A power utility and the electricians who work for it need a ringless electric meter socket: an outdoor wall box that takes a plug-in house meter between the incoming supply and the main breaker. One electrician hangs it and lays in stiff cables. Later, utility staff change the meter without cutting off the house, using the clamp-on jumpers they carry. The cover comes off by hand with the meter in place, and can be sealed or padlocked. The box must last decades in rain and sun. It is bought in bulk, so price matters a great deal, but not at the expense of the contacts.

| Need | Target or limit |
|---|---|
| Volume | 100,000 a year |
| Overall size | 315 wide, 450 high, 135 deep (mm) at most |
| Mass | 6.5 kg at most |
| Supply | 120/240 V, insulated for 600 V; 200 A, 150 A continuous; 10 kA fault |
| Live metal | 9.5 mm through air, 12.7 mm over surfaces; 12.7 mm to the box walls |
| Meter blades (ANSI C12.7) | upright, 19 x 2.4 mm, 73 mm apart both ways; up to 245 N push each |
| Meter body (ANSI C12.10) | base rim 176 mm, glass up to 165 mm |
| Live and neutral cables | 6 AWG to 350 kcmil (17.3 mm), tightened to 28 N m |
| Earth wires | 14 to 2 AWG |
| Conduit | up to trade size 2 1/2 (74.6 mm hole, 90 mm fitting) through back, sides and bottom |
| Top entry | small hub: 64 mm opening, four 1/4-20 screws on a 63.5 mm square; shipped closed |
| Wall | 1/4 in screws, outer ones 228.6 mm apart; back panel 3.2 mm off the wall |
| Lock | 9.5 mm shackle or ribbon seal; 250 N pull on the locked cover |
| Weather | Type 3R with a meter fitted |

---

Three loads shape this box. Seating a meter pushes up to 4 x 245 = 980 N into the back. Tightening a cable puts 28 N m on a terminal that stands on insulation. And 200 A must cross contacts that nobody will look at for decades. The rest is room for cable, and water.

**Getting thick cable to the terminals**

The meter fixes four contacts on a 73 mm square, and the hub fixes the supply at the top middle. My first thought is terminals that stand upright beside the contacts. With the terminals 58 mm off the centre line, a cable must then make an S of 58 mm within about 111 mm of height. That is a radius of (111² + 58²)/(4 x 58) = 68 mm, hard work at 17.3 mm thick. If I turn each terminal by 45 degrees toward the centre line, the cable makes one 45 degree bend with about 67 mm of straight on each side: 67/tan 22.5° = 160 mm. I turn them.

A closed bore would need the cable drawn back and pushed in endways. I prefer an open channel, 17.8 wide, with a cap that slides in over the laid cable and carries an M14 x 1.5 screw. The screw pulls the cap up against the channel's lips. At 28 N m I estimate 8.5 kN. The cap's shoulders bear on 2 x 1.7 x 25.4 = 86 mm², so 98 MPa, which 6061-T6 stands in bearing. Bending in the 5.3 mm walls beside the cap is still to be worked out. The lips slope by 15 degrees, so the same force draws the walls together.

The jumpers need a place to bite. The lug screw's head rises by up to 15.8 mm on a thick cable and is steel, so each live lug gets its own horn, 11 x 8 mm: 200/88 = 2.3 A/mm². Horn, channel and tang fall in one section, so the lug is sawn from an extrusion and then milled.

The conduit in the sides sets the depth. A fitting 90 across needs a flat that wide between the back's bend and the step behind the cover. With the cover's inner face at 106.3 the flat takes only 84, so the face goes at 106.3 + 6 = 112.3, and contacts and meter supports stand forward to suit. On the thickest cable the screw's top stands 22.5 above the channel's lips, at 94.5 from the back. Adding 12.7 gives 107.2, which is inside that.

**Contacts that keep their grip**

Each jaw is folded from 1.9 mm CuCr1Zr, tinned. Its two leaves are slit into four fingers. The copper section is 2 x 1.9 x (20 - 1.6) = 70 mm², or 2.9 A/mm² at 200 A. The rest gap of 1.9 opens by 0.5 on a 2.4 blade. Copper alone would give about half the contact force I want, so a hardened C45 spring presses the legs from outside. It sits under the jaw's nut, out of the current's way. I estimate 195 N on each leaf. With friction of 0.3 a blade goes in at about 2 x 195 x 0.3 = 117 N.

One plate for all four jaws would cover the middle, where the neutral has to go. Two upright blocks, 23 wide, leave about 48 mm between them. They are compression moulded in glass-filled polyester (BMC) and cored from behind.

A bolt clamping through plastic loosens as the plastic creeps. A steel spacer therefore passes through the 12 mm deck and is 0.25 longer than the deck is thick. Jaw, lug and spacer clamp metal to metal; the price is a terminal that floats by that 0.25. At 8 kN the spacer's shoulder loads the aluminium to 8000/56.4 = 142 MPa, against my limit of 144. The 8 kN is assumed, so the bolt's torque and its scatter have to be worked out; above 8.1 kN the shoulder must grow. The tightening torque goes through a heel on the lug into the block's end. The heel reaches at most 15 mm to either side of the bolt, so it bears with at least 28/0.015 = 1.9 kN, in compression.

**The steel box**

Sheet of 1.52 mm, about 0.36 m² of it, weighs 0.36 x 1.52 x 7.85 = 4.3 kg. In 2 mm sheet the same box would add 1.4 kg and exceed the mass limit. I use galvanised DX51D with powder.

Drawing back and sides in one piece, over 100 mm deep, would put the side knockouts in drawn walls. I fold a U instead and lance the knockouts in the flat, in a progressive die. The bottom is a second folded pan, welded in. The rain cap is drawn, so its corners have no seams. Knockout rings hang on single ties, in the back 5, 8, 11 and 14 wide, so the inner ring gives way first.

A pad raised by 6 mm carries blocks, neutral and meter supports. M5 in this sheet would have only 1.9 pitches of thread, so ten clinch nuts take the screws. Two ribs behind the back, 198 apart, reach the wall and lead the meter's push into it.

The neutral is a double lug on the pad, which bonds the box. A 36 mm² strap joins it to a bar with three 8 mm ports for the earth wires. Two bent spring wires carry the meter's rim.

**A cover that passes the glass**

A top hinge fails. The opening's lower edge would swing on a 263 mm radius, and 50 mm out it would have risen 4.8 mm, with only 2 mm free under a 165 glass. A side hinge is worse. So the cover hangs: its top goes behind the cap's skirt, and two tabs ride on ramps of 9 degrees in the side walls. The foot swings out by 14 degrees, the top drops clear, and the cover draws forward. Its collar traps the meter's rim, so no ring is needed.

A gravity latch in stainless 304 drops a tongue through a hasp under the bottom's lip. The eye is 10 mm, with a slot for a ribbon seal.

A drawn plate closes the hub opening over a foam gasket. One carriage bolt and a clamp bar hold it, so it leaves no holes to plug when a hub goes on.

**Making and assembling**

At this volume the flat parts earn dies: progressive dies for shell, bottom, latch, clamp bar, strap and jaws, and blank-and-draw for cap, cover and closing plate. Lugs and caps are sawn extrusions. Spacers, rivets and lug screws are cold headed. I buy bolts, pan-head and set screws, nuts, washers and clinch nuts.

Clinch nuts go in first; bottom, hasp and cap are welded on and the box is coated with its threads and contact spots masked. Strap, neutral, ground bar and supports follow. Each block is built up with spacers, lugs and jaws, set on its pegs and screwed down. Then come caps and screws, the closing plate, and last the cover with its latch.

**Check against the brief**

- Volume: the processes suit it. Price: not costed.
- Size: met, 286.4 x 407 x 128 over latch, bolt head and collar.
- Mass: met, 5.95 kg by volume, still to be weighed. The blank disc in the carton, 176 across and 2.5 thick, adds about 0.1 kg.
- Current, heating, 10 kA and insulation for 600 V: to be tested.
- Live metal: met. The closest pair I find through air is a lug screw raised by the thickest cable and the bend of an earthed meter support, about 13 mm apart. A live tang and the neutral lug are 4.5, 2.4 and 15 mm apart on the three axes, or 15.8 mm. Surface paths down the blocks are about 41 mm. A raised lug screw keeps 17.8 to the cover.
- Blades: pitch met. Insertion force, and the back under 980 N, to be tested.
- Meter body: the collar overlaps the rim by 4 mm at the sides but 1.5 at the top. A 165 glass passes the swinging cover with only tenths to spare, so the play of cover and meter has to be summed before this is tested.
- Cables: range met; the screw closes to 1.5 mm from the floor. The torque is to be tested.
- Earth wires: met. A 2 AWG wire, 7.4 across, enters the 8 mm ports, and the screws close to 0.8 from the floor, under the 1.6 of 14 AWG.
- Conduit: met only at nominal size, with six positions reaching 74.6; bottom fittings stand 2.1 apart. The flat inside takes 90.2 in the back, 90.1 at the bottom's outer places and 90.9 in the sides. With 0.1 to spare on 90, the folding and embossing tolerances must be added up before release. If they need more, the box must be widened for the bottom's outer places, and the ground bar's pad, which bounds the flat in the back, moved outward. A box 4 narrower would take only 86 at those outer places. In the back, a pad 2 longer would leave 89, so the pad is 148 high and the bottom's flanges stop at 13. Under the bottom, a 90 fitting in the middle or right-hand place laps about 1 mm over the 22.2 knockout, which stands 0.8 proud and must first be tapped flush.
- Top entry: met, a 64 mm hole and four 1/4-20 threads on a 63.5 square, under the closing plate.
- Wall: met, 7 mm holes, the outer ones 228.6 apart, and 3.2 behind the back panel. Behind the rain cap's rear skirt only 1.7 remains.
- Lock: shackle and seal met. The 250 N pull is missed by my sum: I estimate 165 MPa in the corner at the lip's end weld, over my limit of 130. A gusset must tie each end of the lip to the side wall. How much of the pull it takes off that corner has to be worked out first, since its size and welds must bring the stress below 130 before the pull is tested.
- Type 3R: to be tested. The bottom seams are left open to drain.
- Decades in rain and sun: not shown. Coating, welds and sheared edges need corrosion and sunlight tests.
- Jumpers: each live lug has its horn; the clamps' fit beside a seated meter is to be tested.

I accept some awkwardness. A cap with its screw loose slides freely and must be held. Without a meter, a blank disc must close the opening before the socket is made live. Whoever lacks one leaves live jaws within reach, so a disc ships in the carton with every socket, injection moulded in polycarbonate with a meter's rim and four blades. The jaws hold it up, since the collar overlaps its top by only 1.5.

The model that follows still has plain lip ends and leaves out the loose disc. I won't release it until the gussets are sized and both are drawn.

design.py (build123d, millimetres) builds the pieces and their assembly, and ends with product, the parts list, where each made piece names the folder of its shop programs. Its other words: bodies: what moves as one, the first standing still; joins: how the copies of a body hold; joints: a tree, each at 0 in the pose drawn; after: joints that move first; holds_by: the pair that keeps a setting, or hand, or load; stops: copies that meet at the end of a range; order: each copy with the way it comes from, and how far; show: about six seconds of the product at work; stands: false if it is held, hung or bolted down; mounted: what a wall, door or bench holds; comes_out: pulls right out; carries: the load of its use; yearly: how many are made in a year; spec: the ratings, loads, sizes and flows of such a product; turn: leaves its place by turning; tools: tool points with their payload. Part 1 of 2:

FILE: design.py
"""Ringless meter socket: four jaws, horn bypass, 200 A class (150 A continuous), 600 V, Type 3R once a meter closes the cover."""
from math import atan2, cos, degrees, radians, sin, sqrt, tan

from build123d import *


# Enclosure. Heights count from its underside, depths from its back.
T, R = 1.52, 1.52  # 16 gauge sheet, inside bend radius
BEND = T + R
WIDTH, HEIGHT, DEPTH = 283.4, 371.5, 112.3  # a conduit fitting 90 across lies flat in back, sides and bottom
SIDE = WIDTH / 2
WALL_H, WALL_EDGE = HEIGHT - BEND, DEPTH - 0.5  # the walls end in the bends of cap and cover
STEP, STEP_AT, STEP_ANGLE = 2.2, 94.6, 30  # the sides step in behind the cover's flanges
METER_H = 185.7
PAD_W, PAD_L, PAD_R = 160, 148, 30
PAD_RISE = 6
PAD = T + PAD_RISE
CLINCH_HOLE = 6.4
BOSS_D, BOSS_RISE, BOSS_HOLE, BOSS_X = 14, 3.2, 7, 114.3  # wall bosses for 1/4 in screws
BOSSES = [(x, 341.5) for x in (-BOSS_X, 0, BOSS_X)] + [(x, 28.5) for x in (-BOSS_X, -54, 54, BOSS_X)]
PROP, PROP_X = (8, 110, 3), 99
JIG_D = 3  # holes in the outer sheet for the pins of the spot-welding jig
LOW_JIGS, LOW_JIG_H = (10, 73.5), 6
CAP_JIGS, CAP_JIG_DROP = (12, 82), 8
SKIRT, CAP_DEPTH = 15.7, 116
CORNER_R = BEND + T  # cap and cover are drawn, with seamless round corners
FLANGE_H, FLANGE_END, LIP_H, LIP_DEPTH = 13, 92, 11, 110.5  # the bottom's flanges and front lip
CROWN_H, CROWN_TOP, CROWN_FOOT = 22, 180, 220  # the high middle of its front lip
HASP_W, HASP_END, HASP_R, HASP_SLOT = 31, 120.5, 4, (21, 3.2)
HASP_L = 18  # it ends clear of a conduit fitting 90 across

# Conduit knockouts (UL 50). Each ring is sheared through and hangs on one tie; the ties widen outward, so the inner ring yields first.
KO_TIES = {74.6: 14, 62.7: 11, 49.7: 8, 44: 7, 34.5: 5, 28.2: 4, 22.2: 4, 12.7: 3}  # hole: width of its tie
SIDE_RINGS = (74.6, 49.7, 34.5)  # trade sizes 2 1/2, 1 1/2 and 1
KO_RINGS = (74.6, 62.7, 49.7, 34.5)  # back and bottom: trade size 2 as well
MIDDLE_RINGS = (74.6, 62.7, 44, 28.2)  # middle of the bottom: 2 1/2, 2, 1 1/4 and 3/4
KO_RISE, KO_RAMP, TIE_L = 0.8, 2.6, 3.4  # a joggle in the tie sets each ring half out, still wedged in the sheet
KO_CUT = 0.04  # the sheared faces touch and the powder seals them; drawn as a slit
KO_H, SIDE_KO_DEPTH = 60, 48.5
BOTTOM_KOS = [((x, -T - 49.2), KO_RINGS if x else MIDDLE_RINGS) for x in (-92.1, 0, 92.1)]
BOTTOM_KOS += [((x, -T - 19), (d,)) for d, x in ((22.2, 46), (12.7, -46))]  # trade sizes 1/2 and 1/4

# Hub seat (small hub: four screws on a 63.5 square) and its closing plate
HUB_AT = (0, -44.2)
HUB_HOLE, HUB_RIM_D, HUB_RISE = 64, 70, 3
HUB_SCREWS, HUB_THREAD, HUB_PITCH = 63.5, 6.35, 1.27  # 1/4-20 UNC
HUB_COLLAR_H, HUB_BOSS_D = 1.7, 10.5  # the tapped collars stand on bosses, level with the rim
PLATE_W, PLATE_R, PLATE_H, PLATE_SLOPE = 86, 11, 6.8, 35
PLATE_BOSS_D, PLATE_BOSS_H, PLATE_SQUARE = 17.5, 1.2, 6.8
BAR_L, BAR_W, BAR_H = 90, 24, 12
GASKET_W, GASKET_R, GASKET_T, GASKET_HOLE = 73.5, 4.5, 3.2, 5.8  # closed-cell foam: it shuts rim and collars and hugs the bolt
M5_CLEAR, M6_CLEAR, POINT = 5.5, 6.4, 0.6  # holes for screws, and the chamfer at their tips

# Cover. Its collar traps the base rim of an ANSI C12.10 meter.
COVER_W, COVER_LOW = 282.8, -4
COVER_FLANGE, FLANGE_R = 13, 4
COVER_TOP, SHED, SHED_ANGLE = 364.5, 12, 14  # its top flange slopes up under the roof, to 12 above the edge of the skirt
OPENING, OPENING_UP = (171, 168), 1  # high, wide: the cover can drop and tilt round a meter's glass up to 165 across
COLLAR_TOP_D, COLLAR_FOOT_D, COLLAR_RISE = 182, 191, 11
TAB_DEPTH, TAB_W, TAB_SLOT = 104.7, 3.4, 17  # middle, width and length of the slot in each flange
TAB_H, TAB_L = 15.5, 7.5  # underside and reach of the tab that is lanced from it
# Notches in the sides as (height, depth, radius): a self-locking ramp that lifts the tab, a plain one, and room for the top flange
NOTCHES = [[(TAB_H - 2, DEPTH, 0), (TAB_H - 0.2, 101, 1), (TAB_H + 3, 101, 1), (TAB_H + 3, DEPTH, 0)],
           [(333, DEPTH, 0), (333, 104, 3), (341, 104, 3), (341, DEPTH, 0)],
           [(352, DEPTH, 0), (352, 99.4, 1), (WALL_H, 99.4, 0), (WALL_H, DEPTH, 0)]]
HASP_NOTCH_W, HASP_NOTCH_TOP = 33, 2.8
LABEL, LABEL_R, LABEL_T, LABEL_AT = (101.6, 25.4), 2, 0.1, (-72.5, 330.3)

# Latch and its rivet
PIVOT, LATCH_HUB_R, LATCH_T, LATCH_PLAY = (32, 2.3), 7.5, 1.9, 0.3
TONGUE_R, TONGUE_W, EYE_ANGLE = 32.3, 16, 215
EYE_D, SEAL_SLOT, SEAL_AT = 10, (9, 3), (-30.8, -9.6)  # for a 3/8 in padlock and a ribbon seal
THUMB_EDGE, THUMB_W, THUMB_H, THUMB_R = (-21, -35), 12, 7, 3  # the arm's slanted end is bent up as a thumb tab
SHOULDER_D, TAIL_D, RIVET_HOLE = 5.5, 4, 4.1
RIVET_HEAD, RIVET_DOME, UPSET = (9.5, 1.2), (5.5, 1.2), (6, 1.3)  # across, high

# Blocks and jaws. Levels count from the back of the box.
JAW_PITCH = 73  # ANSI C12.7 socket: upright blades 19 x 2.4
BLOCK_TOP, BLOCK_W, BLOCK_L = 63.5, 23, 110
BLOCK_NOSE, DRAFT = 14, 1  # from a jaw bolt to the slanted ends
PEG_D, PEG_H, PEG_HOLE, PEG_AT = 6, 2, 6.25, (14, 36)  # two pegs locate the block in the pad
WELL_AT, WELL_D = 18, 13
POCKET, POCKET_DEPTH = ((11.5, 11.5), (15.5, 4.5)), 42  # keyed seat of a fifth jaw
RIB_AT, RIB = 8.7, (2, 2.5)
WELL_FLOOR, BOLT_ROOM_D, DECK, PIN_TAPER = 10, 17, 12, 0.15
# A steel spacer through the deck takes the jaw bolt's whole clamp force, and its spigot dowels the lug
SPACER_D, SPACER_FLANGE, SPIGOT, SPACER_PLAY = 12, (15, 2), (8.4, 3.5), 0.1  # across, high
SPACER_L = DECK + 0.25  # flange to shoulder: the lug seats on steel even over the thickest deck
JAW_T, JAW_W, JAW_H, JAW_R = 1.9, 20, 25.5, 1.52
JAW_GAP, JAW_RETURN, NOSE_R = 1.9, 9.5, 1.9  # a blade spreads the gap by 0.5
SLIT_W, SLIT_DEPTH = 1.6, 15
JAW_HALF = JAW_GAP / 2 + 2 * (NOSE_R + JAW_T)
PIP_D, PIP_H, PIP_AT, PIP_HOLE = 3, 0.9, 7, (3.1, 2)  # two pips under the jaw enter holes in the lug and keep its slot upright
SPRING_T, SPRING_R, SPRING_FOOT = 1.21, 1.9, (10, 7.5)  # the foot's width, and its length behind the bolt
WING_LOW, WING_ROOT, WING_TOP = -1.2, 4.7, 11  # above the jaw's floor
RELIEF_R, ROOT_R, WING_STEP_R = 2, 1.5, 0.8  # a wing's inside corners: over its root, under it, and where it widens
WING_L, WING_LEAN = 9, 6  # from the knee to the tip
WING_FREE = 3  # degrees that the wings are bent further than they sit: about 85 N on each leg of the jaw
GUIDE_W, GUIDE_H, GUIDE_R = 15, 19, 4.5
GUIDE_FLARE, GUIDE_TIP = 30, 5.5
NUT_W, NUT_H = 13, 5  # the square nut fills the jaw, so it can't turn
M5_WASHER, M6_WASHER = (11, 5.3, 1.2), (14, 6.4, 1.5)  # DIN 6796 conical washers, pressed flat
WIDE_WASHER = (15, 5.3, 1.2)  # ISO 7093

# Lay-in lugs for 6 AWG to 350 kcmil (UL 486B), tightened to 28 N m. Levels in a channel count from the top of its lips.
LUG_L = 30
LUG_TOP, LUG_REACH, LUG_ANGLE = 72, 30.5, 45
TANG_T, TANG_END = 4.5, 11
HEEL_H, HEEL_T = 14.5, 4  # a heel under the tang bears on the block's end, which takes the tightening torque in compression
CHANNEL_W, CHANNEL_DEPTH, CHANNEL_WALL = 17.8, 33.3, 4.5  # the cap passes over insulation 21 across
HEAD_W, HEAD_H, LIP_T = 33, 19, 4.2
CAP_W, CAP_T, CAP_L, CAP_PLAY = 22, 14, 25.4, 0.4
HOOK = 15  # the cap's shoulders and the lips slope, so the screw's force draws the walls together
HORN_AT, HORN_ANGLE, HORN_W = 44.3, 56, 11
HORN_L = 19
HORN_T = 8  # 88 mm2, for 200 A
HORN_FILLET = 6.35
SCREW_D, SCREW_PITCH, SCREW_L = 14, 1.5, 38.5
SCREW_TIP, SCREW_POINT = 10, 2.5
SCREW_HEAD, SCREW_KEY = (14.5, 4), (8, 6)  # across, high
NEUTRAL_X, NEUTRAL_TOP, NEUTRAL_L, NEUTRAL_PITCH = -4, 48.5, 60, 30
FOOT_T, FOOT_END, BOND_X, BOND_AT = 4, 23.6, 18.3, 18  # the neutral's foot and its two bonding screws
STRAP_T, STRAP_W, STRAP_KNEE = 2.28, 16, -52  # 36 mm2 from the neutral to the ground bar
GROUND_AT, GROUND_FIX = (-80, -100), 25  # from the meter's axis, clear of lugs and conduit fittings; to each screw
GROUND_L, GROUND_W, GROUND_H = 62, 11.112, 15.875  # 7/16 x 5/8 in bar
GROUND_PAD = (GROUND_L + 4, STRAP_W, 3)
PORTS, PORT_D, PORT_H, PORT_SCREW = (-12, 0, 12), 8, 5.8, (6, 12)  # triplex ground, to 2 AWG

# Meter supports
WIRE_D, WIRE_BEND = 3.5, 7
SEAT_R, SEAT_LEVEL, SEAT_ANGLE, SEAT_RUN_OUT = 81, 107, 15, 32  # the earthed legs stand outboard of the live lug screws
LEG_AT, KNEE_LEVEL, KNEE_R = 16, 77, 35
TOE_AT, TOE_END, TOE_BEND, TOE_SCREW = 4.4, 44.5, 5.25, 57.5  # a screw between the toes clamps and earths them

BASE = (Align.CENTER, Align.CENTER, Align.MIN)


def toward(point, length, angle):
    return point[0] + length * cos(radians(angle)), point[1] + length * sin(radians(angle))


def both_sides(half):
    """A line that starts on the middle, with its mirror image."""
    return [(-x, y) for x, y in half[:0:-1]] + half[1:]


def strip(points, t=T, r=R):
    """Section of bent sheet about the corners of its middle line."""
    with BuildSketch() as section:
        for side in (Side.LEFT, Side.RIGHT):
            with BuildLine():
                FilletPolyline(points, radius=r + t / 2)
                offset(amount=t / 2, side=side)
            make_face()
    return section.sketch


def emboss(top, rise, planes):
    """Raises a flat top with 45 degree walls from the sheet under each plane."""
    with BuildPart() as form:
        with BuildSketch():
            add(top)
            offset(amount=rise)
        extrude(amount=rise, taper=45)
    add([plane * form.part for plane in planes])
    add([plane.offset(-T) * form.part for plane in planes], mode=Mode.SUBTRACT)


def tie_at(d):
    """How far a ring's tie lies from its middle."""
    return sqrt(d**2 - KO_TIES[d] ** 2) / 2


TIE_LINE = [(TIE_L / 2, 0), (KO_RAMP / 2, 0), (-KO_RAMP / 2, KO_RISE), (-TIE_L / 2, KO_RISE)]


def knockout(plane, rings):
    """Lances rings, set out and back by turns. The plane is the middle of the sheet, with x toward the ties."""
    for d in rings:
        with BuildPart(mode=Mode.PRIVATE) as cut:
            Cylinder(d / 2, 2 * T)
            with Locations((tie_at(d), 0)):
                Box(TIE_L, KO_TIES[d], 2 * T)
        with BuildPart(mode=Mode.PRIVATE) as ring:
            with Locations((0, 0, KO_RISE)):
                Cylinder(d / 2 - KO_CUT, T)
            with Locations((tie_at(d), 0, KO_RISE)):
                Box(TIE_L, KO_TIES[d], T, mode=Mode.SUBTRACT)
            with BuildSketch(Plane.XZ), Locations((tie_at(d), 0)):
                add(strip(TIE_LINE))
            extrude(amount=KO_TIES[d] / 2, both=True)
        add(plane * cut.part, mode=Mode.SUBTRACT)
        add(plane * ring.part)
        plane = Plane(plane.offset(KO_RISE).origin, plane.x_dir, -plane.z_dir)


SHELL_LINE = [(0, T / 2), (SIDE - T / 2, T / 2), (SIDE - T / 2, STEP_AT),
              (SIDE - T / 2 - STEP, STEP_AT + STEP / tan(radians(STEP_ANGLE))), (SIDE - T / 2 - STEP, WALL_EDGE)]
BLOCK_SCREWS = [(s * JAW_PITCH / 2, y) for s in (1, -1) for y in (WELL_AT, -WELL_AT)]
NEUTRAL_SCREWS = [(BOND_X, s * BOND_AT) for s in (1, -1)]
TOE_SCREWS = [(s * TOE_SCREW, 0) for s in (1, -1)]
BAR_SCREWS = [(GROUND_AT[0] + s * GROUND_FIX, GROUND_AT[1]) for s in (1, -1)]
CLINCH_NUTS = BLOCK_SCREWS + NEUTRAL_SCREWS + TOE_SCREWS + BAR_SCREWS
PEGS = [(s * (JAW_PITCH / 2 + PEG_AT[0]), y) for s in (1, -1) for y in (PEG_AT[1], -PEG_AT[1])]


def make_shell():
    """Back and sides, lying on the back."""
    with BuildPart() as shell:
        with BuildSketch(Plane.XZ):
            add(strip(both_sides(SHELL_LINE)))
        extrude(amount=WALL_H, dir=(0, 1, 0))
        with BuildSketch(Plane.YZ):
            for notch in NOTCHES:
                with BuildLine():
                    FilletPolyline([p[:2] for p in notch], radius=[p[2] for p in notch], close=True)
                make_face()
            with Locations([(LOW_JIG_H, depth) for depth in LOW_JIGS]):
                Circle(JIG_D / 2)
        extrude(amount=SIDE, both=True, mode=Mode.SUBTRACT)
        for size, (x, y) in (((PAD_W, PAD_L, PAD_R), (0, 0)), (GROUND_PAD, GROUND_AT)):
            with BuildSketch(mode=Mode.PRIVATE) as pad:
                RectangleRounded(*size)
            emboss(pad.sketch, PAD_RISE, [Plane((x, METER_H + y, T))])
        with BuildSketch(mode=Mode.PRIVATE) as boss:
            Circle(BOSS_D / 2)
        emboss(boss.sketch, BOSS_RISE, [Plane(at, z_dir=(0, 0, -1)) for at in BOSSES])
        with BuildSketch(mode=Mode.PRIVATE) as prop:
            RectangleRounded(*PROP)
        emboss(prop.sketch, BOSS_RISE, [Plane((s * PROP_X, METER_H), x_dir=(1, 0, 0), z_dir=(0, 0, -1)) for s in (1, -1)])
        with Locations(BOSSES):
            Hole(BOSS_HOLE / 2)
        for d, places in ((CLINCH_HOLE, CLINCH_NUTS), (PEG_HOLE, PEGS)):
            with Locations((0, METER_H)), Locations(places):
                Hole(d / 2)
        knockout(Plane((0, KO_H, T / 2), x_dir=(0, 1, 0)), KO_RINGS)
        for s in (1, -1):
            knockout(Plane((s * (SIDE - T / 2), KO_H, SIDE_KO_DEPTH), x_dir=(0, 1, 0), z_dir=(s, 0, 0)), SIDE_RINGS)
    return shell.part


HUB_COLLARS = [(HUB_AT[0] + u * HUB_SCREWS / 2, HUB_AT[1] + v * HUB_SCREWS / 2, HUB_RISE - HUB_COLLAR_H) for u in (1, -1) for v in (1, -1)]


def cap_pressing():
    """The rain cap as drawn, before it is pierced. Its top face is z = 0."""
    with BuildPart() as cap:
        with BuildSketch(Plane((0, (T - CAP_DEPTH) / 2, -SKIRT))):
            RectangleRounded(WIDTH + 2 * T, CAP_DEPTH + T, CORNER_R)
        extrude(amount=SKIRT)
        fillet(cap.edges().group_by(Axis.Z)[-1], BEND)
        offset(amount=-T, openings=cap.faces().sort_by(Axis.Z)[0])
        for d, rise, places in ((HUB_RIM_D, HUB_RISE, [HUB_AT]), (HUB_BOSS_D, HUB_RISE - HUB_COLLAR_H, HUB_COLLARS)):
            with BuildSketch(mode=Mode.PRIVATE) as top:
                Circle(d / 2)
            emboss(top.sketch, rise, [Plane(at[:2]) for at in places])
    return cap.part


def make_rain_cap():
    with BuildPart() as cap:
        add(cap_pressing())
        with BuildSketch(Plane.YZ):
            with Locations([(-depth, -CAP_JIG_DROP) for depth in CAP_JIGS]):
                Circle(JIG_D / 2)
        extrude(amount=WIDTH, both=True, mode=Mode.SUBTRACT)
        with Locations(HUB_AT):
            Hole(HUB_HOLE / 2)
        with Locations(HUB_COLLARS):
            Cylinder((HUB_THREAD + T) / 2, HUB_COLLAR_H, align=BASE)
            Hole(HUB_THREAD / 2)
    return cap.part


BOTTOM_ACROSS = [(0, T / 2), (SIDE - 1.5 * T, T / 2), (SIDE - 1.5 * T, FLANGE_H)]
BOTTOM_ALONG = [(-1.5 * T, FLANGE_H), (-1.5 * T, T / 2), (T / 2 - LIP_DEPTH, T / 2), (T / 2 - LIP_DEPTH, LIP_H)]
LIP = [(CROWN_TOP / 2, CROWN_H), (CROWN_FOOT / 2, LIP_H), (SIDE - T - STEP, LIP_H), (SIDE - T - STEP, BEND)]


def make_bottom():
    """A pan. Its front lip is a beam from wall to wall, which bears a pull on the hasp."""
    with BuildPart() as bottom:
        with BuildSketch(Plane.YZ):
            add(strip(BOTTOM_ALONG))
        extrude(amount=SIDE - T - BEND, both=True)
        with BuildSketch(Plane.XZ.offset(T + BEND)):
            add(strip(both_sides(BOTTOM_ACROSS)))
        extrude(amount=FLANGE_END - T - BEND, dir=(0, -1, 0))
        with BuildSketch(Plane.XZ.offset(LIP_DEPTH)):
            Polygon(*[(-x, h) for x, h in LIP], *LIP[::-1], align=None)
        extrude(amount=-T)
        for at, rings in BOTTOM_KOS:
            knockout(Plane((*at, T / 2), x_dir=(0, 1, 0), z_dir=(0, 0, -1)), rings)
    return bottom.part


HASP_SLOT_AT = (0, -DEPTH - T - (LATCH_T + LATCH_PLAY) / 2)


def make_hasp():
    with BuildPart() as hasp:
        with BuildSketch():
            with Locations((0, HASP_L / 2 - HASP_END)):
                RectangleRounded(HASP_W, HASP_L, HASP_R)
            with Locations(HASP_SLOT_AT):
                SlotOverall(*HASP_SLOT, mode=Mode.SUBTRACT)
        extrude(amount=T)
    return hasp.part


COVER_LINE = [(0, T / 2), (COVER_W / 2 - T / 2, T / 2), (COVER_W / 2 - T / 2, -COVER_FLANGE)]
TAB_X, TAB_ROOT = COVER_W / 2 - T / 2, TAB_H - R
TAB_LINE = [(TAB_X, TAB_ROOT - T), (TAB_X, TAB_H + T / 2), (TAB_X - TAB_L, TAB_H + T / 2)]


def cover_pressing():
    """The cover as drawn, before it is pierced. Its inner face is z = 0."""
    lean = T / 3  # from the collar's outside to the middle of its wall
    top, foot, flat = COLLAR_TOP_D / 2 - lean, COLLAR_FOOT_D / 2 - lean, COLLAR_FOOT_D / 2 + 5
    with BuildPart() as cover:
        with BuildSketch(Plane.YZ):
            peak = COVER_TOP + (COVER_FLANGE + T) * tan(radians(SHED_ANGLE))
            Polygon((COVER_LOW, -COVER_FLANGE), (peak, -COVER_FLANGE), (COVER_TOP, T), (COVER_LOW, T), align=None)
        extrude(amount=COVER_W / 2, both=True)
        fillet(cover.faces().sort_by(Axis.Y)[-1].edges().sort_by(SortBy.LENGTH)[:2], CORNER_R)
        fillet(cover.edges().group_by(Axis.Z)[-1].sort_by(Axis.Y)[1:], BEND)
        offset(amount=-T, openings=[cover.faces().sort_by(axis)[0] for axis in (Axis.Y, Axis.Z)], kind=Kind.INTERSECTION)
        with Locations((0, METER_H)):
            Hole(flat)
        with BuildSketch(Plane.XZ.offset(-METER_H)):
            add(strip([(0, COLLAR_RISE + T / 2), (top, COLLAR_RISE + T / 2), (foot, T / 2), (flat, T / 2)]))
        revolve(axis=Axis((0, METER_H, 0), (0, 0, 1)))
    return cover.part


def tab_section():
    """The two tabs, lanced inward from the cover's flanges."""
    with BuildSketch() as tabs:
        add(strip(TAB_LINE))
        mirror(about=Plane.YZ)
    return tabs.sketch


def make_cover():
    with BuildPart() as cover:
        add(cover_pressing())
        fillet(cover.edges().filter_by(Axis.X).group_by(Axis.Y)[0].group_by(Axis.Z)[0], FLANGE_R)
        with Locations((0, COVER_TOP, -SHED - T)):
            Box(WIDTH, 2 * CORNER_R, T, align=BASE, mode=Mode.SUBTRACT)
        with BuildSketch():
            with Locations((0, METER_H + OPENING_UP)):
                SlotOverall(*OPENING, rotation=90)
            with Locations(PIVOT):
                Circle(RIVET_HOLE / 2)
            with Locations((0, COVER_LOW)):
                RectangleRounded(HASP_NOTCH_W, 2 * (HASP_NOTCH_TOP - COVER_LOW), 0.8)
        extrude(amount=COLLAR_RISE + T, mode=Mode.SUBTRACT)
        with Locations((0, TAB_ROOT + TAB_SLOT / 2, TAB_DEPTH - DEPTH)):
            Box(WIDTH, TAB_SLOT, TAB_W, mode=Mode.SUBTRACT)
        with BuildSketch(Plane.XY.offset(TAB_DEPTH - DEPTH)):
            add(tab_section())
        extrude(amount=TAB_W / 2, both=True)
    return cover.part


def make_label():
    with BuildPart() as label:
        with BuildSketch():
            RectangleRounded(*LABEL, LABEL_R)
        extrude(amount=LABEL_T)
    return label.part


EYE_AT = toward((0, 0), TONGUE_R, EYE_ANGLE)
REST = T - PIVOT[1]
THUMB = Pos(sum(THUMB_EDGE) / 2, (LATCH_HUB_R + REST) / 2) * Rot(Z=degrees(atan2(LATCH_HUB_R - REST, THUMB_EDGE[0] - THUMB_EDGE[1])))
THUMB_LINE = [(-1, LATCH_T / 2), (1.5 * LATCH_T, LATCH_T / 2), (1.5 * LATCH_T, THUMB_H)]


def latch_plan():
    """About its pivot. The arm lies on the hasp; the tongue is an arc that swings through the hasp's slot."""
    heel = HASP_W / 2 + 2 - PIVOT[0]
    outer, inner = TONGUE_R + TONGUE_W / 2, TONGUE_R - TONGUE_W / 2
    tips = [toward((0, 0), r, EYE_ANGLE) for r in (outer, inner)]
    with BuildSketch() as plan:
        with BuildLine():
            FilletPolyline((-inner, REST), (heel, REST), (heel + 4, -4), (0, -4), (0, LATCH_HUB_R),
                           (THUMB_EDGE[0], LATCH_HUB_R), (THUMB_EDGE[1], REST), (-outer, REST), radius=(2, 2, 0, 0, 5, 2))
            RadiusArc((-outer, REST), tips[0], -outer)
            ThreePointArc(tips[0], toward(EYE_AT, TONGUE_W / 2, EYE_ANGLE + 90), tips[1])
            RadiusArc(tips[1], (-inner, REST), inner)
        make_face()
        Circle(LATCH_HUB_R)
        fillet([plan.vertices().sort_by_distance(p)[0] for p in ((-inner, REST), (-outer, REST), (-LATCH_HUB_R, -4))], 1)
        Circle((SHOULDER_D + LATCH_PLAY) / 2, mode=Mode.SUBTRACT)
        with Locations(EYE_AT):
            Circle(EYE_D / 2, mode=Mode.SUBTRACT)
        with Locations(SEAL_AT):
            SlotOverall(*SEAL_SLOT, mode=Mode.SUBTRACT)
    return plan.sketch


def make_latch():
    with BuildPart() as latch:
        extrude(latch_plan(), LATCH_T, dir=(0, 0, 1))
        with BuildSketch(THUMB * Plane.YZ.location):
            add(strip(THUMB_LINE, LATCH_T, LATCH_T))
        extrude(amount=THUMB_W / 2, both=True)
        fillet(latch.faces().sort_by(Axis.Z)[-1].edges().sort_by(SortBy.LENGTH)[:2], THUMB_R)
    return latch.part


def rivet_section(tail):
    """Half section; the shoulder stands on z = 0."""
    under = LATCH_T + LATCH_PLAY
    top = under + RIVET_HEAD[1]
    crown, brim = (0, top + RIVET_DOME[1]), (RIVET_DOME[0] / 2, top)
    with BuildSketch() as section:
        with BuildLine():
            Polyline(crown, (0, -tail), (TAIL_D / 2, -tail), (TAIL_D / 2, 0), (SHOULDER_D / 2, 0), (SHOULDER_D / 2, under),
                     (RIVET_HEAD[0] / 2, under), (RIVET_HEAD[0] / 2, top), brim)
            TangentArc(crown, brim, tangent=(1, 0))
        make_face()
        fillet(section.vertices().group_by(Axis.X)[-1], 0.4)
    return section.sketch


def make_rivet():
    with BuildPart() as rivet:
        with BuildSketch(Plane.XZ):
            add(rivet_section(T))
        revolve()
        with Locations((0, 0, -T - UPSET[1])):
            Cylinder(UPSET[0] / 2, UPSET[1], align=BASE)
    return rivet.part


def plate_form(inset):
    """The closing plate's outside (inset 0) or its hollow (inset T), as a solid."""
    shrink = inset / cos(radians(PLATE_SLOPE))
    with BuildPart() as form:
        with BuildSketch():
            RectangleRounded(PLATE_W - 2 * shrink, PLATE_W - 2 * shrink, PLATE_R - shrink)
        extrude(amount=PLATE_H - inset, taper=PLATE_SLOPE)
        fillet(form.edges().group_by(Axis.Z)[-1], BEND - inset)
        with Locations((0, 0, PLATE_H - inset)):
            r = PLATE_BOSS_D / 2 - inset / 4
            Cone(r + 1.5 * PLATE_BOSS_H, r, PLATE_BOSS_H, align=BASE)
    return form.part


def make_closing_plate():
    with BuildPart() as plate:
        add(plate_form(0))
        add(plate_form(T), mode=Mode.SUBTRACT)
        Box(PLATE_SQUARE, PLATE_SQUARE, 2 * PLATE_H, align=BASE, mode=Mode.SUBTRACT)
    return plate.part


def make_plate_gasket():
    with BuildPart() as gasket:
        with BuildSketch():
            RectangleRounded(GASKET_W, GASKET_W, GASKET_R)
            Circle(GASKET_HOLE / 2, mode=Mode.SUBTRACT)
        extrude(amount=GASKET_T)
    return gasket.part


BAR_LINE = [(0, -T / 2), (BAR_W / 2 - T / 2, -T / 2), (BAR_W / 2 - T / 2, -BAR_H)]


def make_clamp_bar():
    """A channel across the hub hole, under the cap."""
    with BuildPart() as bar:
        with BuildSketch(Plane.YZ):
            add(strip(both_sides(BAR_LINE)))
        extrude(amount=BAR_L / 2, both=True)
        Hole(M6_CLEAR / 2)
    return bar.part


BLOCK_H = BLOCK_TOP - PAD


def block_body():
    """The block as seen from the front. Each end widens on the +x side to the width of a lug's heel."""
    point, wide = JAW_PITCH / 2 + BLOCK_NOSE * sqrt(2), LUG_L / sqrt(2)
    end = [(BLOCK_W / 2, point - 2 * wide + BLOCK_W / 2)]
    end += [(x, point - abs(x)) for x in (wide, point - BLOCK_L / 2, BLOCK_L / 2 - point, -BLOCK_W / 2)]
    with BuildPart() as block:
        with BuildSketch() as plan:
            Polygon(*end, *[(x, -y) for x, y in end[::-1]], align=None)
            fillet(plan.vertices(), 1.1)
            offset(amount=BLOCK_H * tan(radians(DRAFT)))
        extrude(amount=BLOCK_H, taper=DRAFT)
        with BuildSketch(Plane.XY.offset(BLOCK_H)):
            with GridLocations(0, 2 * RIB_AT, 1, 2):
                Rectangle(BLOCK_W, RIB[0])
        extrude(amount=RIB[1], taper=DRAFT)
        face = Plane((0, 0, BLOCK_H), x_dir=(1, 0, 0), z_dir=(0, 0, -1))
        for size in POCKET:
            with BuildSketch(face):
                RectangleRounded(*size, 1.2)
            extrude(amount=POCKET_DEPTH, taper=DRAFT, mode=Mode.SUBTRACT)
        with BuildSketch(face):
            with GridLocations(0, 2 * WELL_AT, 1, 2):
                Circle(WELL_D / 2)
        extrude(amount=BLOCK_H - WELL_FLOOR, taper=DRAFT, mode=Mode.SUBTRACT)
        with GridLocations(0, 2 * WELL_AT, 1, 2):
            Cone(M5_CLEAR / 2, M5_CLEAR / 2 + PIN_TAPER, WELL_FLOOR, align=BASE, mode=Mode.SUBTRACT)
    return block.part


def make_block():
    """Hollowed from behind for the jaw bolts and their spacers, and for the support's toes under its +x side."""
    with BuildPart() as block:
        add(block_body())
        with BuildSketch():
            with GridLocations(0, JAW_PITCH, 1, 2):
                Circle(BOLT_ROOM_D / 2)
        extrude(amount=BLOCK_H - DECK, taper=DRAFT, mode=Mode.SUBTRACT)
        with BuildSketch(Plane.XY.offset(BLOCK_H)), GridLocations(0, JAW_PITCH, 1, 2):
            Circle((SPACER_D + SPACER_PLAY) / 2)
        extrude(amount=-DECK, taper=-DRAFT / 2, mode=Mode.SUBTRACT)
        with BuildSketch(Plane((TOE_END - 0.5 - JAW_PITCH / 2, 0, 0))):
            Rectangle(BLOCK_W / 2, 2 * TOE_AT + WIRE_D + 0.5, align=(Align.MIN, Align.CENTER))
        extrude(amount=WIRE_D + 0.5, taper=DRAFT, mode=Mode.SUBTRACT)
        with BuildSketch(Plane((PEG_AT[0], 0, 0), x_dir=(1, 0, 0), z_dir=(0, 0, -1))):
            with GridLocations(0, 2 * PEG_AT[1], 1, 2):
                Circle(PEG_D / 2)
        extrude(amount=PEG_H, taper=DRAFT)
    return block.part


def spacer_section():
    """Half section; its flange catches behind the block's deck, at z = 0."""
    (flange, under), (spigot, over) = SPACER_FLANGE, SPIGOT
    with BuildSketch() as section:
        Polygon((M6_CLEAR / 2, -under), (flange / 2, -under), (flange / 2, 0), (SPACER_D / 2, 0), (SPACER_D / 2, SPACER_L),
                (spigot / 2, SPACER_L), (spigot / 2, SPACER_L + over), (M6_CLEAR / 2, SPACER_L + over), align=None)
    return section.sketch


def make_spacer():
    with BuildPart() as spacer:
        with BuildSketch(Plane.XZ):
            add(spacer_section())
        revolve()
    return spacer.part


JAW_LINE = [(0, JAW_T / 2), (JAW_HALF - JAW_T / 2, JAW_T / 2), (JAW_HALF - JAW_T / 2, JAW_H - NOSE_R - JAW_T)]


def make_jaw():
    """A U whose legs fold back inward; the blade spreads the two returns."""
    nose = (JAW_HALF - JAW_T - NOSE_R, JAW_LINE[-1][1])
    with BuildPart() as jaw:
        with BuildSketch(Plane.XZ):
            with Locations(nose):
                Circle(NOSE_R + JAW_T)
                Circle(NOSE_R, mode=Mode.SUBTRACT)
                Rectangle(JAW_H, JAW_H, align=(Align.CENTER, Align.MAX), mode=Mode.SUBTRACT)
            with Locations((JAW_GAP / 2, nose[1])):
                Rectangle(JAW_T, JAW_RETURN, align=(Align.MIN, Align.MAX))
            mirror(about=Plane.YZ)
            add(strip(both_sides(JAW_LINE), JAW_T, JAW_R))
        extrude(amount=JAW_W / 2, both=True)
        with Locations((0, 0, JAW_H - SLIT_DEPTH)):
            Box(2 * JAW_HALF, SLIT_W, SLIT_DEPTH + 1, align=BASE, mode=Mode.SUBTRACT)
        Hole(M6_CLEAR / 2, JAW_T)
        for z, mode in ((-PIP_H, Mode.ADD), (JAW_T - PIP_H, Mode.SUBTRACT)):
            with Locations((0, PIP_AT, z), (0, -PIP_AT, z)):
                Cylinder(PIP_D / 2, PIP_H, align=BASE, mode=mode)
    return jaw.part


GUIDE_AT = JAW_W / 2 + 0.5 + SPRING_T / 2
GUIDE_LINE = [(-SPRING_FOOT[1], SPRING_T / 2), (GUIDE_AT, SPRING_T / 2), (GUIDE_AT, GUIDE_H), toward((GUIDE_AT, GUIDE_H), GUIDE_TIP, 90 - GUIDE_FLARE)]
KNEE = (JAW_HALF + SPRING_T / 2 - 0.02, 0)  # its round touches the middle of the jaw's leg
WING_LINE = [(0, GUIDE_AT), (KNEE[0] + GUIDE_AT * tan(radians(WING_LEAN)), GUIDE_AT), KNEE, toward(KNEE, WING_L, WING_LEAN - 90)]
WING_STEP = GUIDE_AT - SPRING_R - 1.5 * SPRING_T  # past its bend a wing widens down to the lug


def make_jaw_spring():
    """Its foot lies under the jaw's nut, out of the current's way. The upright guides the blade; two wings press the jaw's legs together."""
    with BuildPart() as spring:
        with BuildSketch(Plane.XY.offset(WING_LOW)):
            add(strip(both_sides(WING_LINE), SPRING_T, SPRING_R))
        extrude(amount=WING_TOP - WING_LOW, dir=(0, 0, 1))
        with Locations((0, WING_STEP, WING_ROOT)):
            Box(2 * JAW_W, JAW_W, JAW_H, align=(Align.CENTER, Align.MIN, Align.MAX), mode=Mode.SUBTRACT)
        with BuildPart() as guide:
            with BuildSketch(Plane.YZ):
                add(strip(GUIDE_LINE, SPRING_T, SPRING_R))
            extrude(amount=GUIDE_W / 2, both=True)
            fillet(guide.faces().sort_by(Axis.Z)[-1].edges().sort_by(SortBy.LENGTH)[:2], GUIDE_R)
            with GridLocations(SPRING_FOOT[0] + GUIDE_W, 0, 2, 1):
                Box(GUIDE_W, 2 * JAW_W, WING_ROOT, align=BASE, mode=Mode.SUBTRACT)
            with Locations((0, GUIDE_AT, WING_TOP + RELIEF_R)), GridLocations(GUIDE_W, 0, 2, 1):
                Cylinder(RELIEF_R, 2 * SPRING_T, rotation=(90, 0, 0), mode=Mode.SUBTRACT)
        for x, y, r in ((SPRING_FOOT[0] / 2, GUIDE_AT, ROOT_R), (KNEE[0], WING_STEP, WING_STEP_R)):
            across = spring.edges().filter_by(lambda edge: abs(edge.length - SPRING_T) < 0.05)
            fillet([across.sort_by_distance((s * x, y, WING_ROOT))[0] for s in (1, -1)], r)
        Hole(M6_CLEAR / 2)
    return spring.part


def shoulders(play):
    """The wide part of a lug's cap, or with play its groove; y = 0 is the top of the lips."""
    half = (CAP_W + play) / 2
    side = [(x, (x - CHANNEL_W / 2) * tan(radians(HOOK)) - LIP_T) for x in (CHANNEL_W / 4, half)] + [(half, -CAP_T - play)]
    return [(-x, y) for x, y in side] + side[::-1]


def channel_section():
    """The U that a cable is laid in, with grooves for the cap."""
    with BuildSketch() as channel:
        SlotOverall(2 * (CHANNEL_DEPTH + CHANNEL_WALL), CHANNEL_W + 2 * CHANNEL_WALL, rotation=90)
        split(bisect_by=Plane.XZ)
        with Locations((0, -HEAD_H / 2)):
            RectangleRounded(HEAD_W, HEAD_H, 1.5)
        SlotOverall(2 * CHANNEL_DEPTH, CHANNEL_W, rotation=90, mode=Mode.SUBTRACT)
        Polygon(*shoulders(CAP_PLAY), align=None, mode=Mode.SUBTRACT)
        fillet(channel.vertices().sort_by_distance((0, HEAD_H))[:2], 1)
    return channel.sketch


def lug_section():
    """About the jaw bolt, at its level in the box: bypass horn, channel, heel and tang."""
    with BuildSketch() as section:
        with Locations(Location((HORN_AT, LUG_TOP), HORN_ANGLE)):
            RectangleRounded(2 * HORN_L, HORN_T, 1.2, align=(Align.CENTER, Align.MAX))
            with Locations([(HORN_L - back, -HORN_T) for back in (2.5, 7.5, 12.5)]):
                Circle(0.8)  # ribs for the jumper's clamp
        split(bisect_by=Plane.YZ.offset(HORN_AT))
        with Locations((LUG_REACH, LUG_TOP)):
            add(channel_section())
        with Locations((BLOCK_NOSE, BLOCK_TOP)):
            Rectangle(HEEL_T, HEEL_H, align=(Align.MIN, Align.MAX))
            Rectangle(HEEL_T, 2 * HEEL_H, rotation=DRAFT, align=Align.MAX, mode=Mode.SUBTRACT)
        with Locations((-TANG_END, BLOCK_TOP)):
            RectangleRounded(TANG_END + BLOCK_NOSE + 1, TANG_T, 0.5, align=Align.MIN)
    return section.sketch


TANG_POINT = -BLOCK_W / sqrt(2)  # the tang's corners are clipped to the block's width
PIP_HOLES = [toward((0, 0), PIP_AT, LUG_ANGLE + 90 * n) for n in range(4)]


def make_lug():
    with BuildPart() as lug:
        with BuildSketch(Plane.XZ):
            add(lug_section())
        extrude(amount=LUG_L / 2, both=True)
        for s in (1, -1):
            split(bisect_by=Plane((TANG_POINT, 0, 0), z_dir=(1, s, 0)))
        with Locations((HORN_AT, 0, LUG_TOP)), GridLocations(0, HORN_W + LUG_L, 1, 2):
            Box(2 * HORN_L, LUG_L, HORN_L, align=BASE, mode=Mode.SUBTRACT)
        with BuildSketch(Plane((LUG_REACH + HEAD_W / 2 + HORN_L, 0, 0))), GridLocations(0, HORN_W + LUG_L, 1, 2):
            RectangleRounded(2 * HORN_L, LUG_L, HORN_FILLET)
        extrude(amount=LUG_TOP, mode=Mode.SUBTRACT)
        Hole((SPIGOT[0] + SPACER_PLAY) / 2, LUG_TOP)
        with Locations((0, 0, BLOCK_TOP + TANG_T)), Locations(PIP_HOLES):
            Hole(PIP_HOLE[0] / 2, PIP_HOLE[1])
    return lug.part


FOOT_START = NEUTRAL_X - CHANNEL_W / 2 - CHANNEL_WALL


def neutral_section():
    """About the meter's axis, at its level in the box: the channel stands on a foot."""
    with BuildSketch() as section:
        with Locations((NEUTRAL_X, NEUTRAL_TOP)):
            add(channel_section())
        with Locations((FOOT_START, PAD + STRAP_T)):
            RectangleRounded(FOOT_END - FOOT_START, FOOT_T, 0.5, align=Align.MIN)
    return section.sketch


def make_neutral_lug():
    with BuildPart() as neutral:
        with BuildSketch(Plane.XZ):
            add(neutral_section())
        extrude(amount=NEUTRAL_L / 2, both=True)
        with Locations(NEUTRAL_SCREWS):
            Hole(M5_CLEAR / 2)
    return neutral.part


def cap_section():
    """A T: its shoulders hook under the lips, its neck stands between them."""
    with BuildSketch() as section:
        with Locations((0, CAP_T)):
            Polygon(*shoulders(0), align=None)
        fillet(section.vertices(), 0.4)
        RectangleRounded(CHANNEL_W - CAP_PLAY, CAP_T, 0.4, align=(Align.CENTER, Align.MIN))
    return section.sketch


def make_lug_cap():
    with BuildPart() as cap:
        with BuildSketch(Plane.XZ):
            add(cap_section())
        extrude(amount=CAP_L / 2, both=True)
        Hole(SCREW_D / 2)
    return cap.part


SCREW_THREAD = (SCREW_POINT, SCREW_L - SCREW_HEAD[1] - 1.5 * SCREW_PITCH)


def screw_section():
    """Half section of the blank that the thread is rolled on, tip down."""
    shank, head, under = (SCREW_D - 0.65 * SCREW_PITCH) / 2, SCREW_HEAD[0] / 2, SCREW_L - SCREW_HEAD[1]
    with BuildSketch() as section:
        Polygon((0, 0), (SCREW_TIP / 2, 0), (shank, SCREW_POINT), (shank, under), (head, under), (head, SCREW_L), (0, SCREW_L), align=None)
        fillet(section.vertices().sort_by_distance((head, SCREW_L))[0], 1.8)
    return section.sketch


def make_lug_screw():
    with BuildPart() as screw:
        with BuildSketch(Plane.XZ):
            add(screw_section())
        revolve()
        with Locations((0, 0, SCREW_THREAD[0])):
            Cylinder(SCREW_D / 2, SCREW_THREAD[1] - SCREW_THREAD[0], align=BASE)
        with BuildSketch(Plane.XY.offset(SCREW_L)):
            RegularPolygon(SCREW_KEY[0] / 2, 6, major_radius=False)
        extrude(amount=-SCREW_KEY[1], mode=Mode.SUBTRACT)
    return screw.part


def make_ground_strap():
    """About the meter's axis. It lies under the neutral's foot and under the ground bar."""
    x, y = GROUND_AT
    with BuildPart() as strap:
        with BuildSketch():
            add(strip([(NEUTRAL_X, 0), (NEUTRAL_X, STRAP_KNEE), (NEUTRAL_X + y - STRAP_KNEE, y), (x, y)], STRAP_W, STRAP_W / 4))
            with Locations((FOOT_START, 0)):
                RectangleRounded(FOOT_END - FOOT_START, NEUTRAL_L, 2, align=(Align.MIN, Align.CENTER))
            with Locations(GROUND_AT):
                RectangleRounded(*GROUND_PAD)
            with Locations(NEUTRAL_SCREWS + BAR_SCREWS):
                Circle(M5_CLEAR / 2, mode=Mode.SUBTRACT)
        extrude(amount=STRAP_T, dir=(0, 0, 1))
    return strap.part


def make_ground_bar():
    """Its ports are upright, so the wires come straight up from the bottom of the box."""
    with BuildPart() as bar:
        Box(GROUND_L, GROUND_W, GROUND_H, align=BASE)
        with GridLocations(2 * GROUND_FIX, 0, 2, 1):
            Hole(M5_CLEAR / 2)
        with Locations([(x, 0, PORT_H) for x in PORTS]):
            Cylinder(PORT_D / 2, GROUND_W, rotation=(90, 0, 0), mode=Mode.SUBTRACT)
            Cylinder(PORT_SCREW[0] / 2, GROUND_H, align=BASE, mode=Mode.SUBTRACT)
    return bar.part


def support_path():
    """About the meter's axis: toe, foot, leg, knee, then the arc that the meter's base sits on, and back."""
    corner = toward(toward((0, 0), SEAT_R, SEAT_ANGLE), SEAT_RUN_OUT, SEAT_ANGLE + 90)
    foot = PAD + WIRE_D / 2
    half = [(TOE_END, TOE_AT, foot), (corner[0], TOE_AT, foot), (corner[0], LEG_AT, foot), (corner[0], LEG_AT, KNEE_LEVEL), (*corner, SEAT_LEVEL)]
    radii = [TOE_BEND, TOE_BEND, KNEE_R, WIRE_BEND]
    return half + [(SEAT_R / cos(radians(SEAT_ANGLE)), 0, SEAT_LEVEL)] + [(x, -y, z) for x, y, z in half[::-1]], radii + [SEAT_R] + radii[::-1]


def make_meter_support():
    points, radii = support_path()
    with BuildPart() as support:
        with BuildLine() as path:
            FilletPolyline(points, radius=radii)
        with BuildSketch(Plane(points[0], z_dir=(1, 0, 0))):
            Circle(WIRE_D / 2)
        sweep(path=path.wire())
    return support.part


def make_screw(d, length, head_d, head_h, key):
    """ISO 4762, or ISO 4026 if it has no head."""
    with BuildPart() as screw:
        with Locations((0, 0, -length)):
            Cylinder(d / 2, length, align=BASE)
        chamfer(screw.edges().sort_by(Axis.Z)[0], POINT)
        if head_h:
            Cylinder(head_d / 2, head_h, align=BASE)
        with BuildSketch(Plane.XY.offset(head_h)):
            RegularPolygon(key / 2, 6, major_radius=False)
        extrude(amount=-d / 2, mode=Mode.SUBTRACT)
    return screw.part


def make_pan_screw(length):
    """ISO 7045 M5."""
    with BuildPart() as screw:
        Cylinder(9.5 / 2, 3.7, align=BASE)
        fillet(screw.edges().sort_by(Axis.Z)[-1], 2)
        with Locations((0, 0, -length)):
            Cylinder(5 / 2, length, align=BASE)
        with BuildSketch(Plane.XY.offset(3.7)):
            Rectangle(4.9, 1)
            Rectangle(1, 4.9)
        extrude(amount=-2.5, mode=Mode.SUBTRACT)
    return screw.part


def make_clinch_nut():
    """Self-clinching nut M5."""
    with BuildPart() as nut:
        Cylinder(8.7 / 2, 2, align=BASE)
        Cylinder(CLINCH_HOLE / 2, 2 * 0.9)
        Hole(5 / 2)
    return nut.part


def make_carriage_bolt():
    """DIN 603 M6 x 25."""
    with BuildPart() as bolt:
        with BuildSketch(Plane.XZ):
            with BuildLine():
                Polyline((0, 3.4), (0, -25), (3, -25), (3, 0), (8, 0), (8, 0.6))
                TangentArc((0, 3.4), (8, 0.6), tangent=(1, 0))
            make_face()
        revolve()
        with BuildSketch():
            Rectangle(6.4, 6.4)
        extrude(amount=-4)
    return bolt.part


def make_nut(sides, width, height):
    with BuildPart() as nut:
        with BuildSketch():
            RegularPolygon(width / 2, sides, major_radius=False, rotation=180 / sides)
            Circle(3, mode=Mode.SUBTRACT)
        extrude(amount=height)
    return nut.part


def make_lock_nut():
    """ISO 7040 M6."""
    with BuildPart() as nut:
        add(make_nut(6, 10, 5.2))
        Cylinder(9.4 / 2, 7, align=BASE)
        Hole(3)
    return nut.part


def make_washer(outside, bore, thickness):
    with BuildPart() as washer:
        Cylinder(outside / 2, thickness, align=BASE)
        Hole(bore / 2)
    return washer.part

# Places. The latch's tongue is the lowest point.
LIFT = TONGUE_W / 2 - EYE_AT[1] - PIVOT[1]
BOX = Pos(0, 0, LIFT)
WALL = BOX * Rot(X=90)
FRONT = WALL * Pos(0, 0, DEPTH)
HUB = BOX * Pos(*HUB_AT, HEIGHT)
SOCKET = WALL * Pos(0, METER_H)
HALVES = [SOCKET, SOCKET * Rot(Z=180)]
POLES = [(half * Pos(JAW_PITCH / 2, s * JAW_PITCH / 2), s) for half in HALVES for s in (1, -1)]
JAWS = [pole * Rot(Z=90 - 90 * s) for pole, s in POLES]
LUGS = [pole * Rot(Z=s * LUG_ANGLE) for pole, s in POLES]
# Each cap slides out along its channel's +y.
CHANNELS = [lug * Pos(LUG_REACH, 0, LUG_TOP) * Rot(Z=90 - 90 * s) for lug, (_, s) in zip(LUGS, POLES)]
CHANNELS += [SOCKET * Pos(NEUTRAL_X, s * NEUTRAL_PITCH / 2, NEUTRAL_TOP) * Rot(Z=90 - 90 * s) for s in (1, -1)]
JAW_LEVEL, BOLT_LEVEL = BLOCK_TOP + TANG_T, BLOCK_TOP - SPACER_L - SPACER_FLANGE[1] - M6_WASHER[2]
GROUND = SOCKET * Pos(*GROUND_AT, PAD + STRAP_T)
# As shipped, the screws are run down onto the round floors.
SCREW_LEVEL = CHANNEL_W / 2 - CHANNEL_DEPTH - sqrt(CHANNEL_W**2 - SCREW_TIP**2) / 2
GROUND_SCREW_TOP = PORT_H - sqrt(PORT_D**2 - (PORT_SCREW[0] - 2 * POINT)**2) / 2 + PORT_SCREW[1]
GROUND_SCREWS = [GROUND * Pos(x, 0, GROUND_SCREW_TOP) for x in PORTS]

if __name__ == "__main__":
    block, lug, jaw, spring, spacer = make_block(), make_lug(), make_jaw(), make_jaw_spring(), make_spacer()
    cap, lug_screw, support = make_lug_cap(), make_lug_screw(), make_meter_support()
    jaw_bolt, jaw_nut = make_screw(6, 30, 10, 6, 5), make_nut(4, NUT_W, NUT_H)
    wells = [SOCKET * Pos(*at, PAD + WELL_FLOOR) for at in BLOCK_SCREWS]
    toes = [SOCKET * Pos(*at, PAD + WIRE_D) for at in TOE_SCREWS]
    feet = [SOCKET * Pos(*at, PAD + STRAP_T + FOOT_T) for at in NEUTRAL_SCREWS] + [at * Pos(0, 0, WIDE_WASHER[2]) for at in toes]
    bonds = [SOCKET * Pos(*at, PAD + STRAP_T + GROUND_H) for at in BAR_SCREWS]
    assembly = Compound(children=[
        WALL * make_shell(),  # Shell-1
        *[SOCKET * Pos(*at, PAD_RISE) * Rot(X=180) * make_clinch_nut() for at in CLINCH_NUTS],  # Clinch nut
        BOX * Pos(0, 0, T) * make_bottom(),  # Bottom-1
        BOX * make_hasp(),  # Hasp-1
        BOX * Pos(0, 0, HEIGHT) * make_rain_cap(),  # Rain cap-1
        HUB * make_closing_plate(),  # Closing plate-1
        HUB * Pos(0, 0, -T) * make_clamp_bar(),  # Clamp bar-1
        HUB * Pos(0, 0, PLATE_H - T - GASKET_T) * make_plate_gasket(),  # Plate gasket-1
        HUB * Pos(0, 0, PLATE_H + PLATE_BOSS_H) * make_carriage_bolt(),  # Plate bolt-1
        HUB * Pos(0, 0, -2 * T) * Rot(X=180) * make_lock_nut(),  # Plate nut-1
        FRONT * make_cover(),  # Cover-1
        FRONT * Pos(*LABEL_AT, T) * make_label(),  # Label-1
        FRONT * Pos(*PIVOT, T + LATCH_PLAY / 2) * make_latch(),  # Latch-1
        FRONT * Pos(*PIVOT, T) * make_rivet(),  # Rivet-1
        *[half * Pos(JAW_PITCH / 2, 0, PAD) * block for half in HALVES],  # Block
        *[half * support for half in HALVES],  # Meter support
        *[at * make_washer(*WIDE_WASHER) for at in toes],  # Support washer
        *[at * make_washer(*M5_WASHER) for at in wells + feet + bonds],  # Lock washer
        *[at * Pos(0, 0, M5_WASHER[2]) * make_pan_screw(16) for at in wells],  # Block screw
        *[at * lug for at in LUGS],  # Lug
        *[at * Pos(0, 0, JAW_LEVEL) * jaw for at in JAWS],  # Jaw
        *[at * Pos(0, 0, JAW_LEVEL + JAW_T) * spring for at in JAWS],  # Jaw spring
        *[at * Pos(0, 0, JAW_LEVEL + JAW_T + SPRING_T) * jaw_nut for at in JAWS],  # Jaw nut
        *[at * Pos(0, 0, BLOCK_TOP - SPACER_L) * spacer for at in JAWS],  # Spacer
        *[at * Pos(0, 0, BOLT_LEVEL) * make_washer(*M6_WASHER) for at in JAWS],  # Spring washer
        *[at * Pos(0, 0, BOLT_LEVEL) * Rot(X=180) * jaw_bolt for at in JAWS],  # Jaw bolt
        SOCKET * Pos(0, 0, PAD) * make_ground_strap(),  # Ground strap-1
        SOCKET * make_neutral_lug(),  # Neutral lug-1
        *[at * Pos(0, 0, M5_WASHER[2]) * make_pan_screw(12) for at in feet],  # Foot screw
        GROUND * make_ground_bar(),  # Ground bar-1
        *[at * Pos(0, 0, M5_WASHER[2]) * make_pan_screw(25) for at in bonds],  # Bond screw
        *[at * make_screw(*PORT_SCREW, 0, 0, 3) for at in GROUND_SCREWS],  # Ground screw
        *[at * Pos(0, 0, -CAP_T) * cap for at in CHANNELS],  # Lug cap
        *[at * Pos(0, 0, SCREW_LEVEL) * lug_screw for at in CHANNELS],  # Lug screw
    ])


def copies(piece, count):
    return [f"{piece}-{n}" for n in range(1, count + 1)]


def made(piece, material, finish, **more):
    return {piece: {"folder": piece.lower().replace(" ", "_"), "material": material, "finish": finish, **more}}


def thread(male, d, pitch, start, end):
    return [{"male": male, "d": d, "pitch": pitch, "from": [0, 0, start], "to": [0, 0, end]}]


def way(place):
    """The direction of a place's y axis."""
    return list(Plane(place).y_dir)


def put(names, direction, travel):
    return {"put": names, "from": direction, "travel": travel}


STEEL, ALUMINIUM, STAINLESS = "galvanised steel DX51D", "aluminium 6061-T6", "stainless steel 304"
GREY, TIN = "#a2a4a4 paint", "tin"
OUT, IN, UP, DOWN = [0, -1, 0], [0, 1, 0], [0, 0, 1], [0, 0, -1]
TERMINALS = list(zip(range(1, 7), CHANNELS, copies("Lug", 4) + 2 * ["Neutral lug-1"]))
GROUNDS = list(enumerate(GROUND_SCREWS, 1))
# The cover has no hinge. It slides on ramps and skirt as if it turned about this point, until its top flange is level
SWING, SWING_AT = SHED_ANGLE, [0, -DEPTH - 38, LIFT + COVER_TOP - 2.5]

product = {
    "name": "Ringless meter socket, four jaws, horn bypass, 200 A",
    "yearly": 100000,
    "pieces": {
        **made("Shell", STEEL, GREY), **made("Bottom", STEEL, GREY), **made("Rain cap", STEEL, GREY),
        **made("Cover", STEEL, GREY), **made("Closing plate", STEEL, GREY), **made("Clamp bar", STEEL, "zinc steel"),
        **made("Hasp", STEEL, GREY), **made("Label", "polyester film", "white plastic"),
        **made("Plate gasket", "foam", "black rubber"),  # self-adhesive closed-cell EPDM
        **made("Latch", STAINLESS, "stainless steel"),  # quarter-hard strip
        **made("Rivet", STAINLESS, "stainless steel", set=True),
        **made("Block", "BMC", "#96302e plastic"), **made("Meter support", "spring steel", "zinc steel"),
        **made("Jaw", "copper CuCr1Zr", TIN),  # age-hardened strip; its leaves spring 0.25 a side on a blade
        **made("Jaw spring", "steel C45", "zinc steel"),  # formed soft, then hardened to a spring's temper
        **made("Spacer", "cold-heading steel C10C", "zinc steel"), **made("Ground strap", ALUMINIUM, TIN),
        **made("Lug", ALUMINIUM, TIN), **made("Neutral lug", ALUMINIUM, TIN), **made("Ground bar", ALUMINIUM, TIN),
        **made("Lug cap", ALUMINIUM, TIN, threads=thread(False, SCREW_D, SCREW_PITCH, 0, CAP_T)),
        **made("Lug screw", "bolt steel 23MnB4", "brass", threads=thread(True, SCREW_D, SCREW_PITCH, *SCREW_THREAD)),
        "Plate bolt": {"bought": "carriage bolt DIN 603 M6x25", "material": STAINLESS, "finish": "stainless steel", "threads": thread(True, 6, 1, -7, -25)},
        "Plate nut": {"bought": "ISO7040 M6"},
        "Jaw bolt": {"bought": "ISO4762 M6x30", "finish": "zinc steel"},
        "Jaw nut": {"bought": "square nut M6, 13 x 13 x 5", "material": "steel", "finish": "zinc steel", "threads": thread(False, 6, 1, 0, NUT_H)},
        "Spring washer": {"bought": "conical washer DIN 6796 M6", "material": "spring steel", "finish": "zinc steel"},
        "Lock washer": {"bought": "conical washer DIN 6796 M5", "material": "spring steel", "finish": "zinc steel"},
        "Support washer": {"bought": "wide washer ISO 7093 M5", "material": "steel", "finish": "zinc steel"},
        "Clinch nut": {"bought": "CLINCH M5"},
        "Block screw": {"bought": "ISO7045 M5x16"},
        "Foot screw": {"bought": "ISO7045 M5x12"},
        "Bond screw": {"bought": "ISO7045 M5x25"},
        "Ground screw": {"bought": "ISO4026 M6x12", "finish": "zinc steel"},
    },
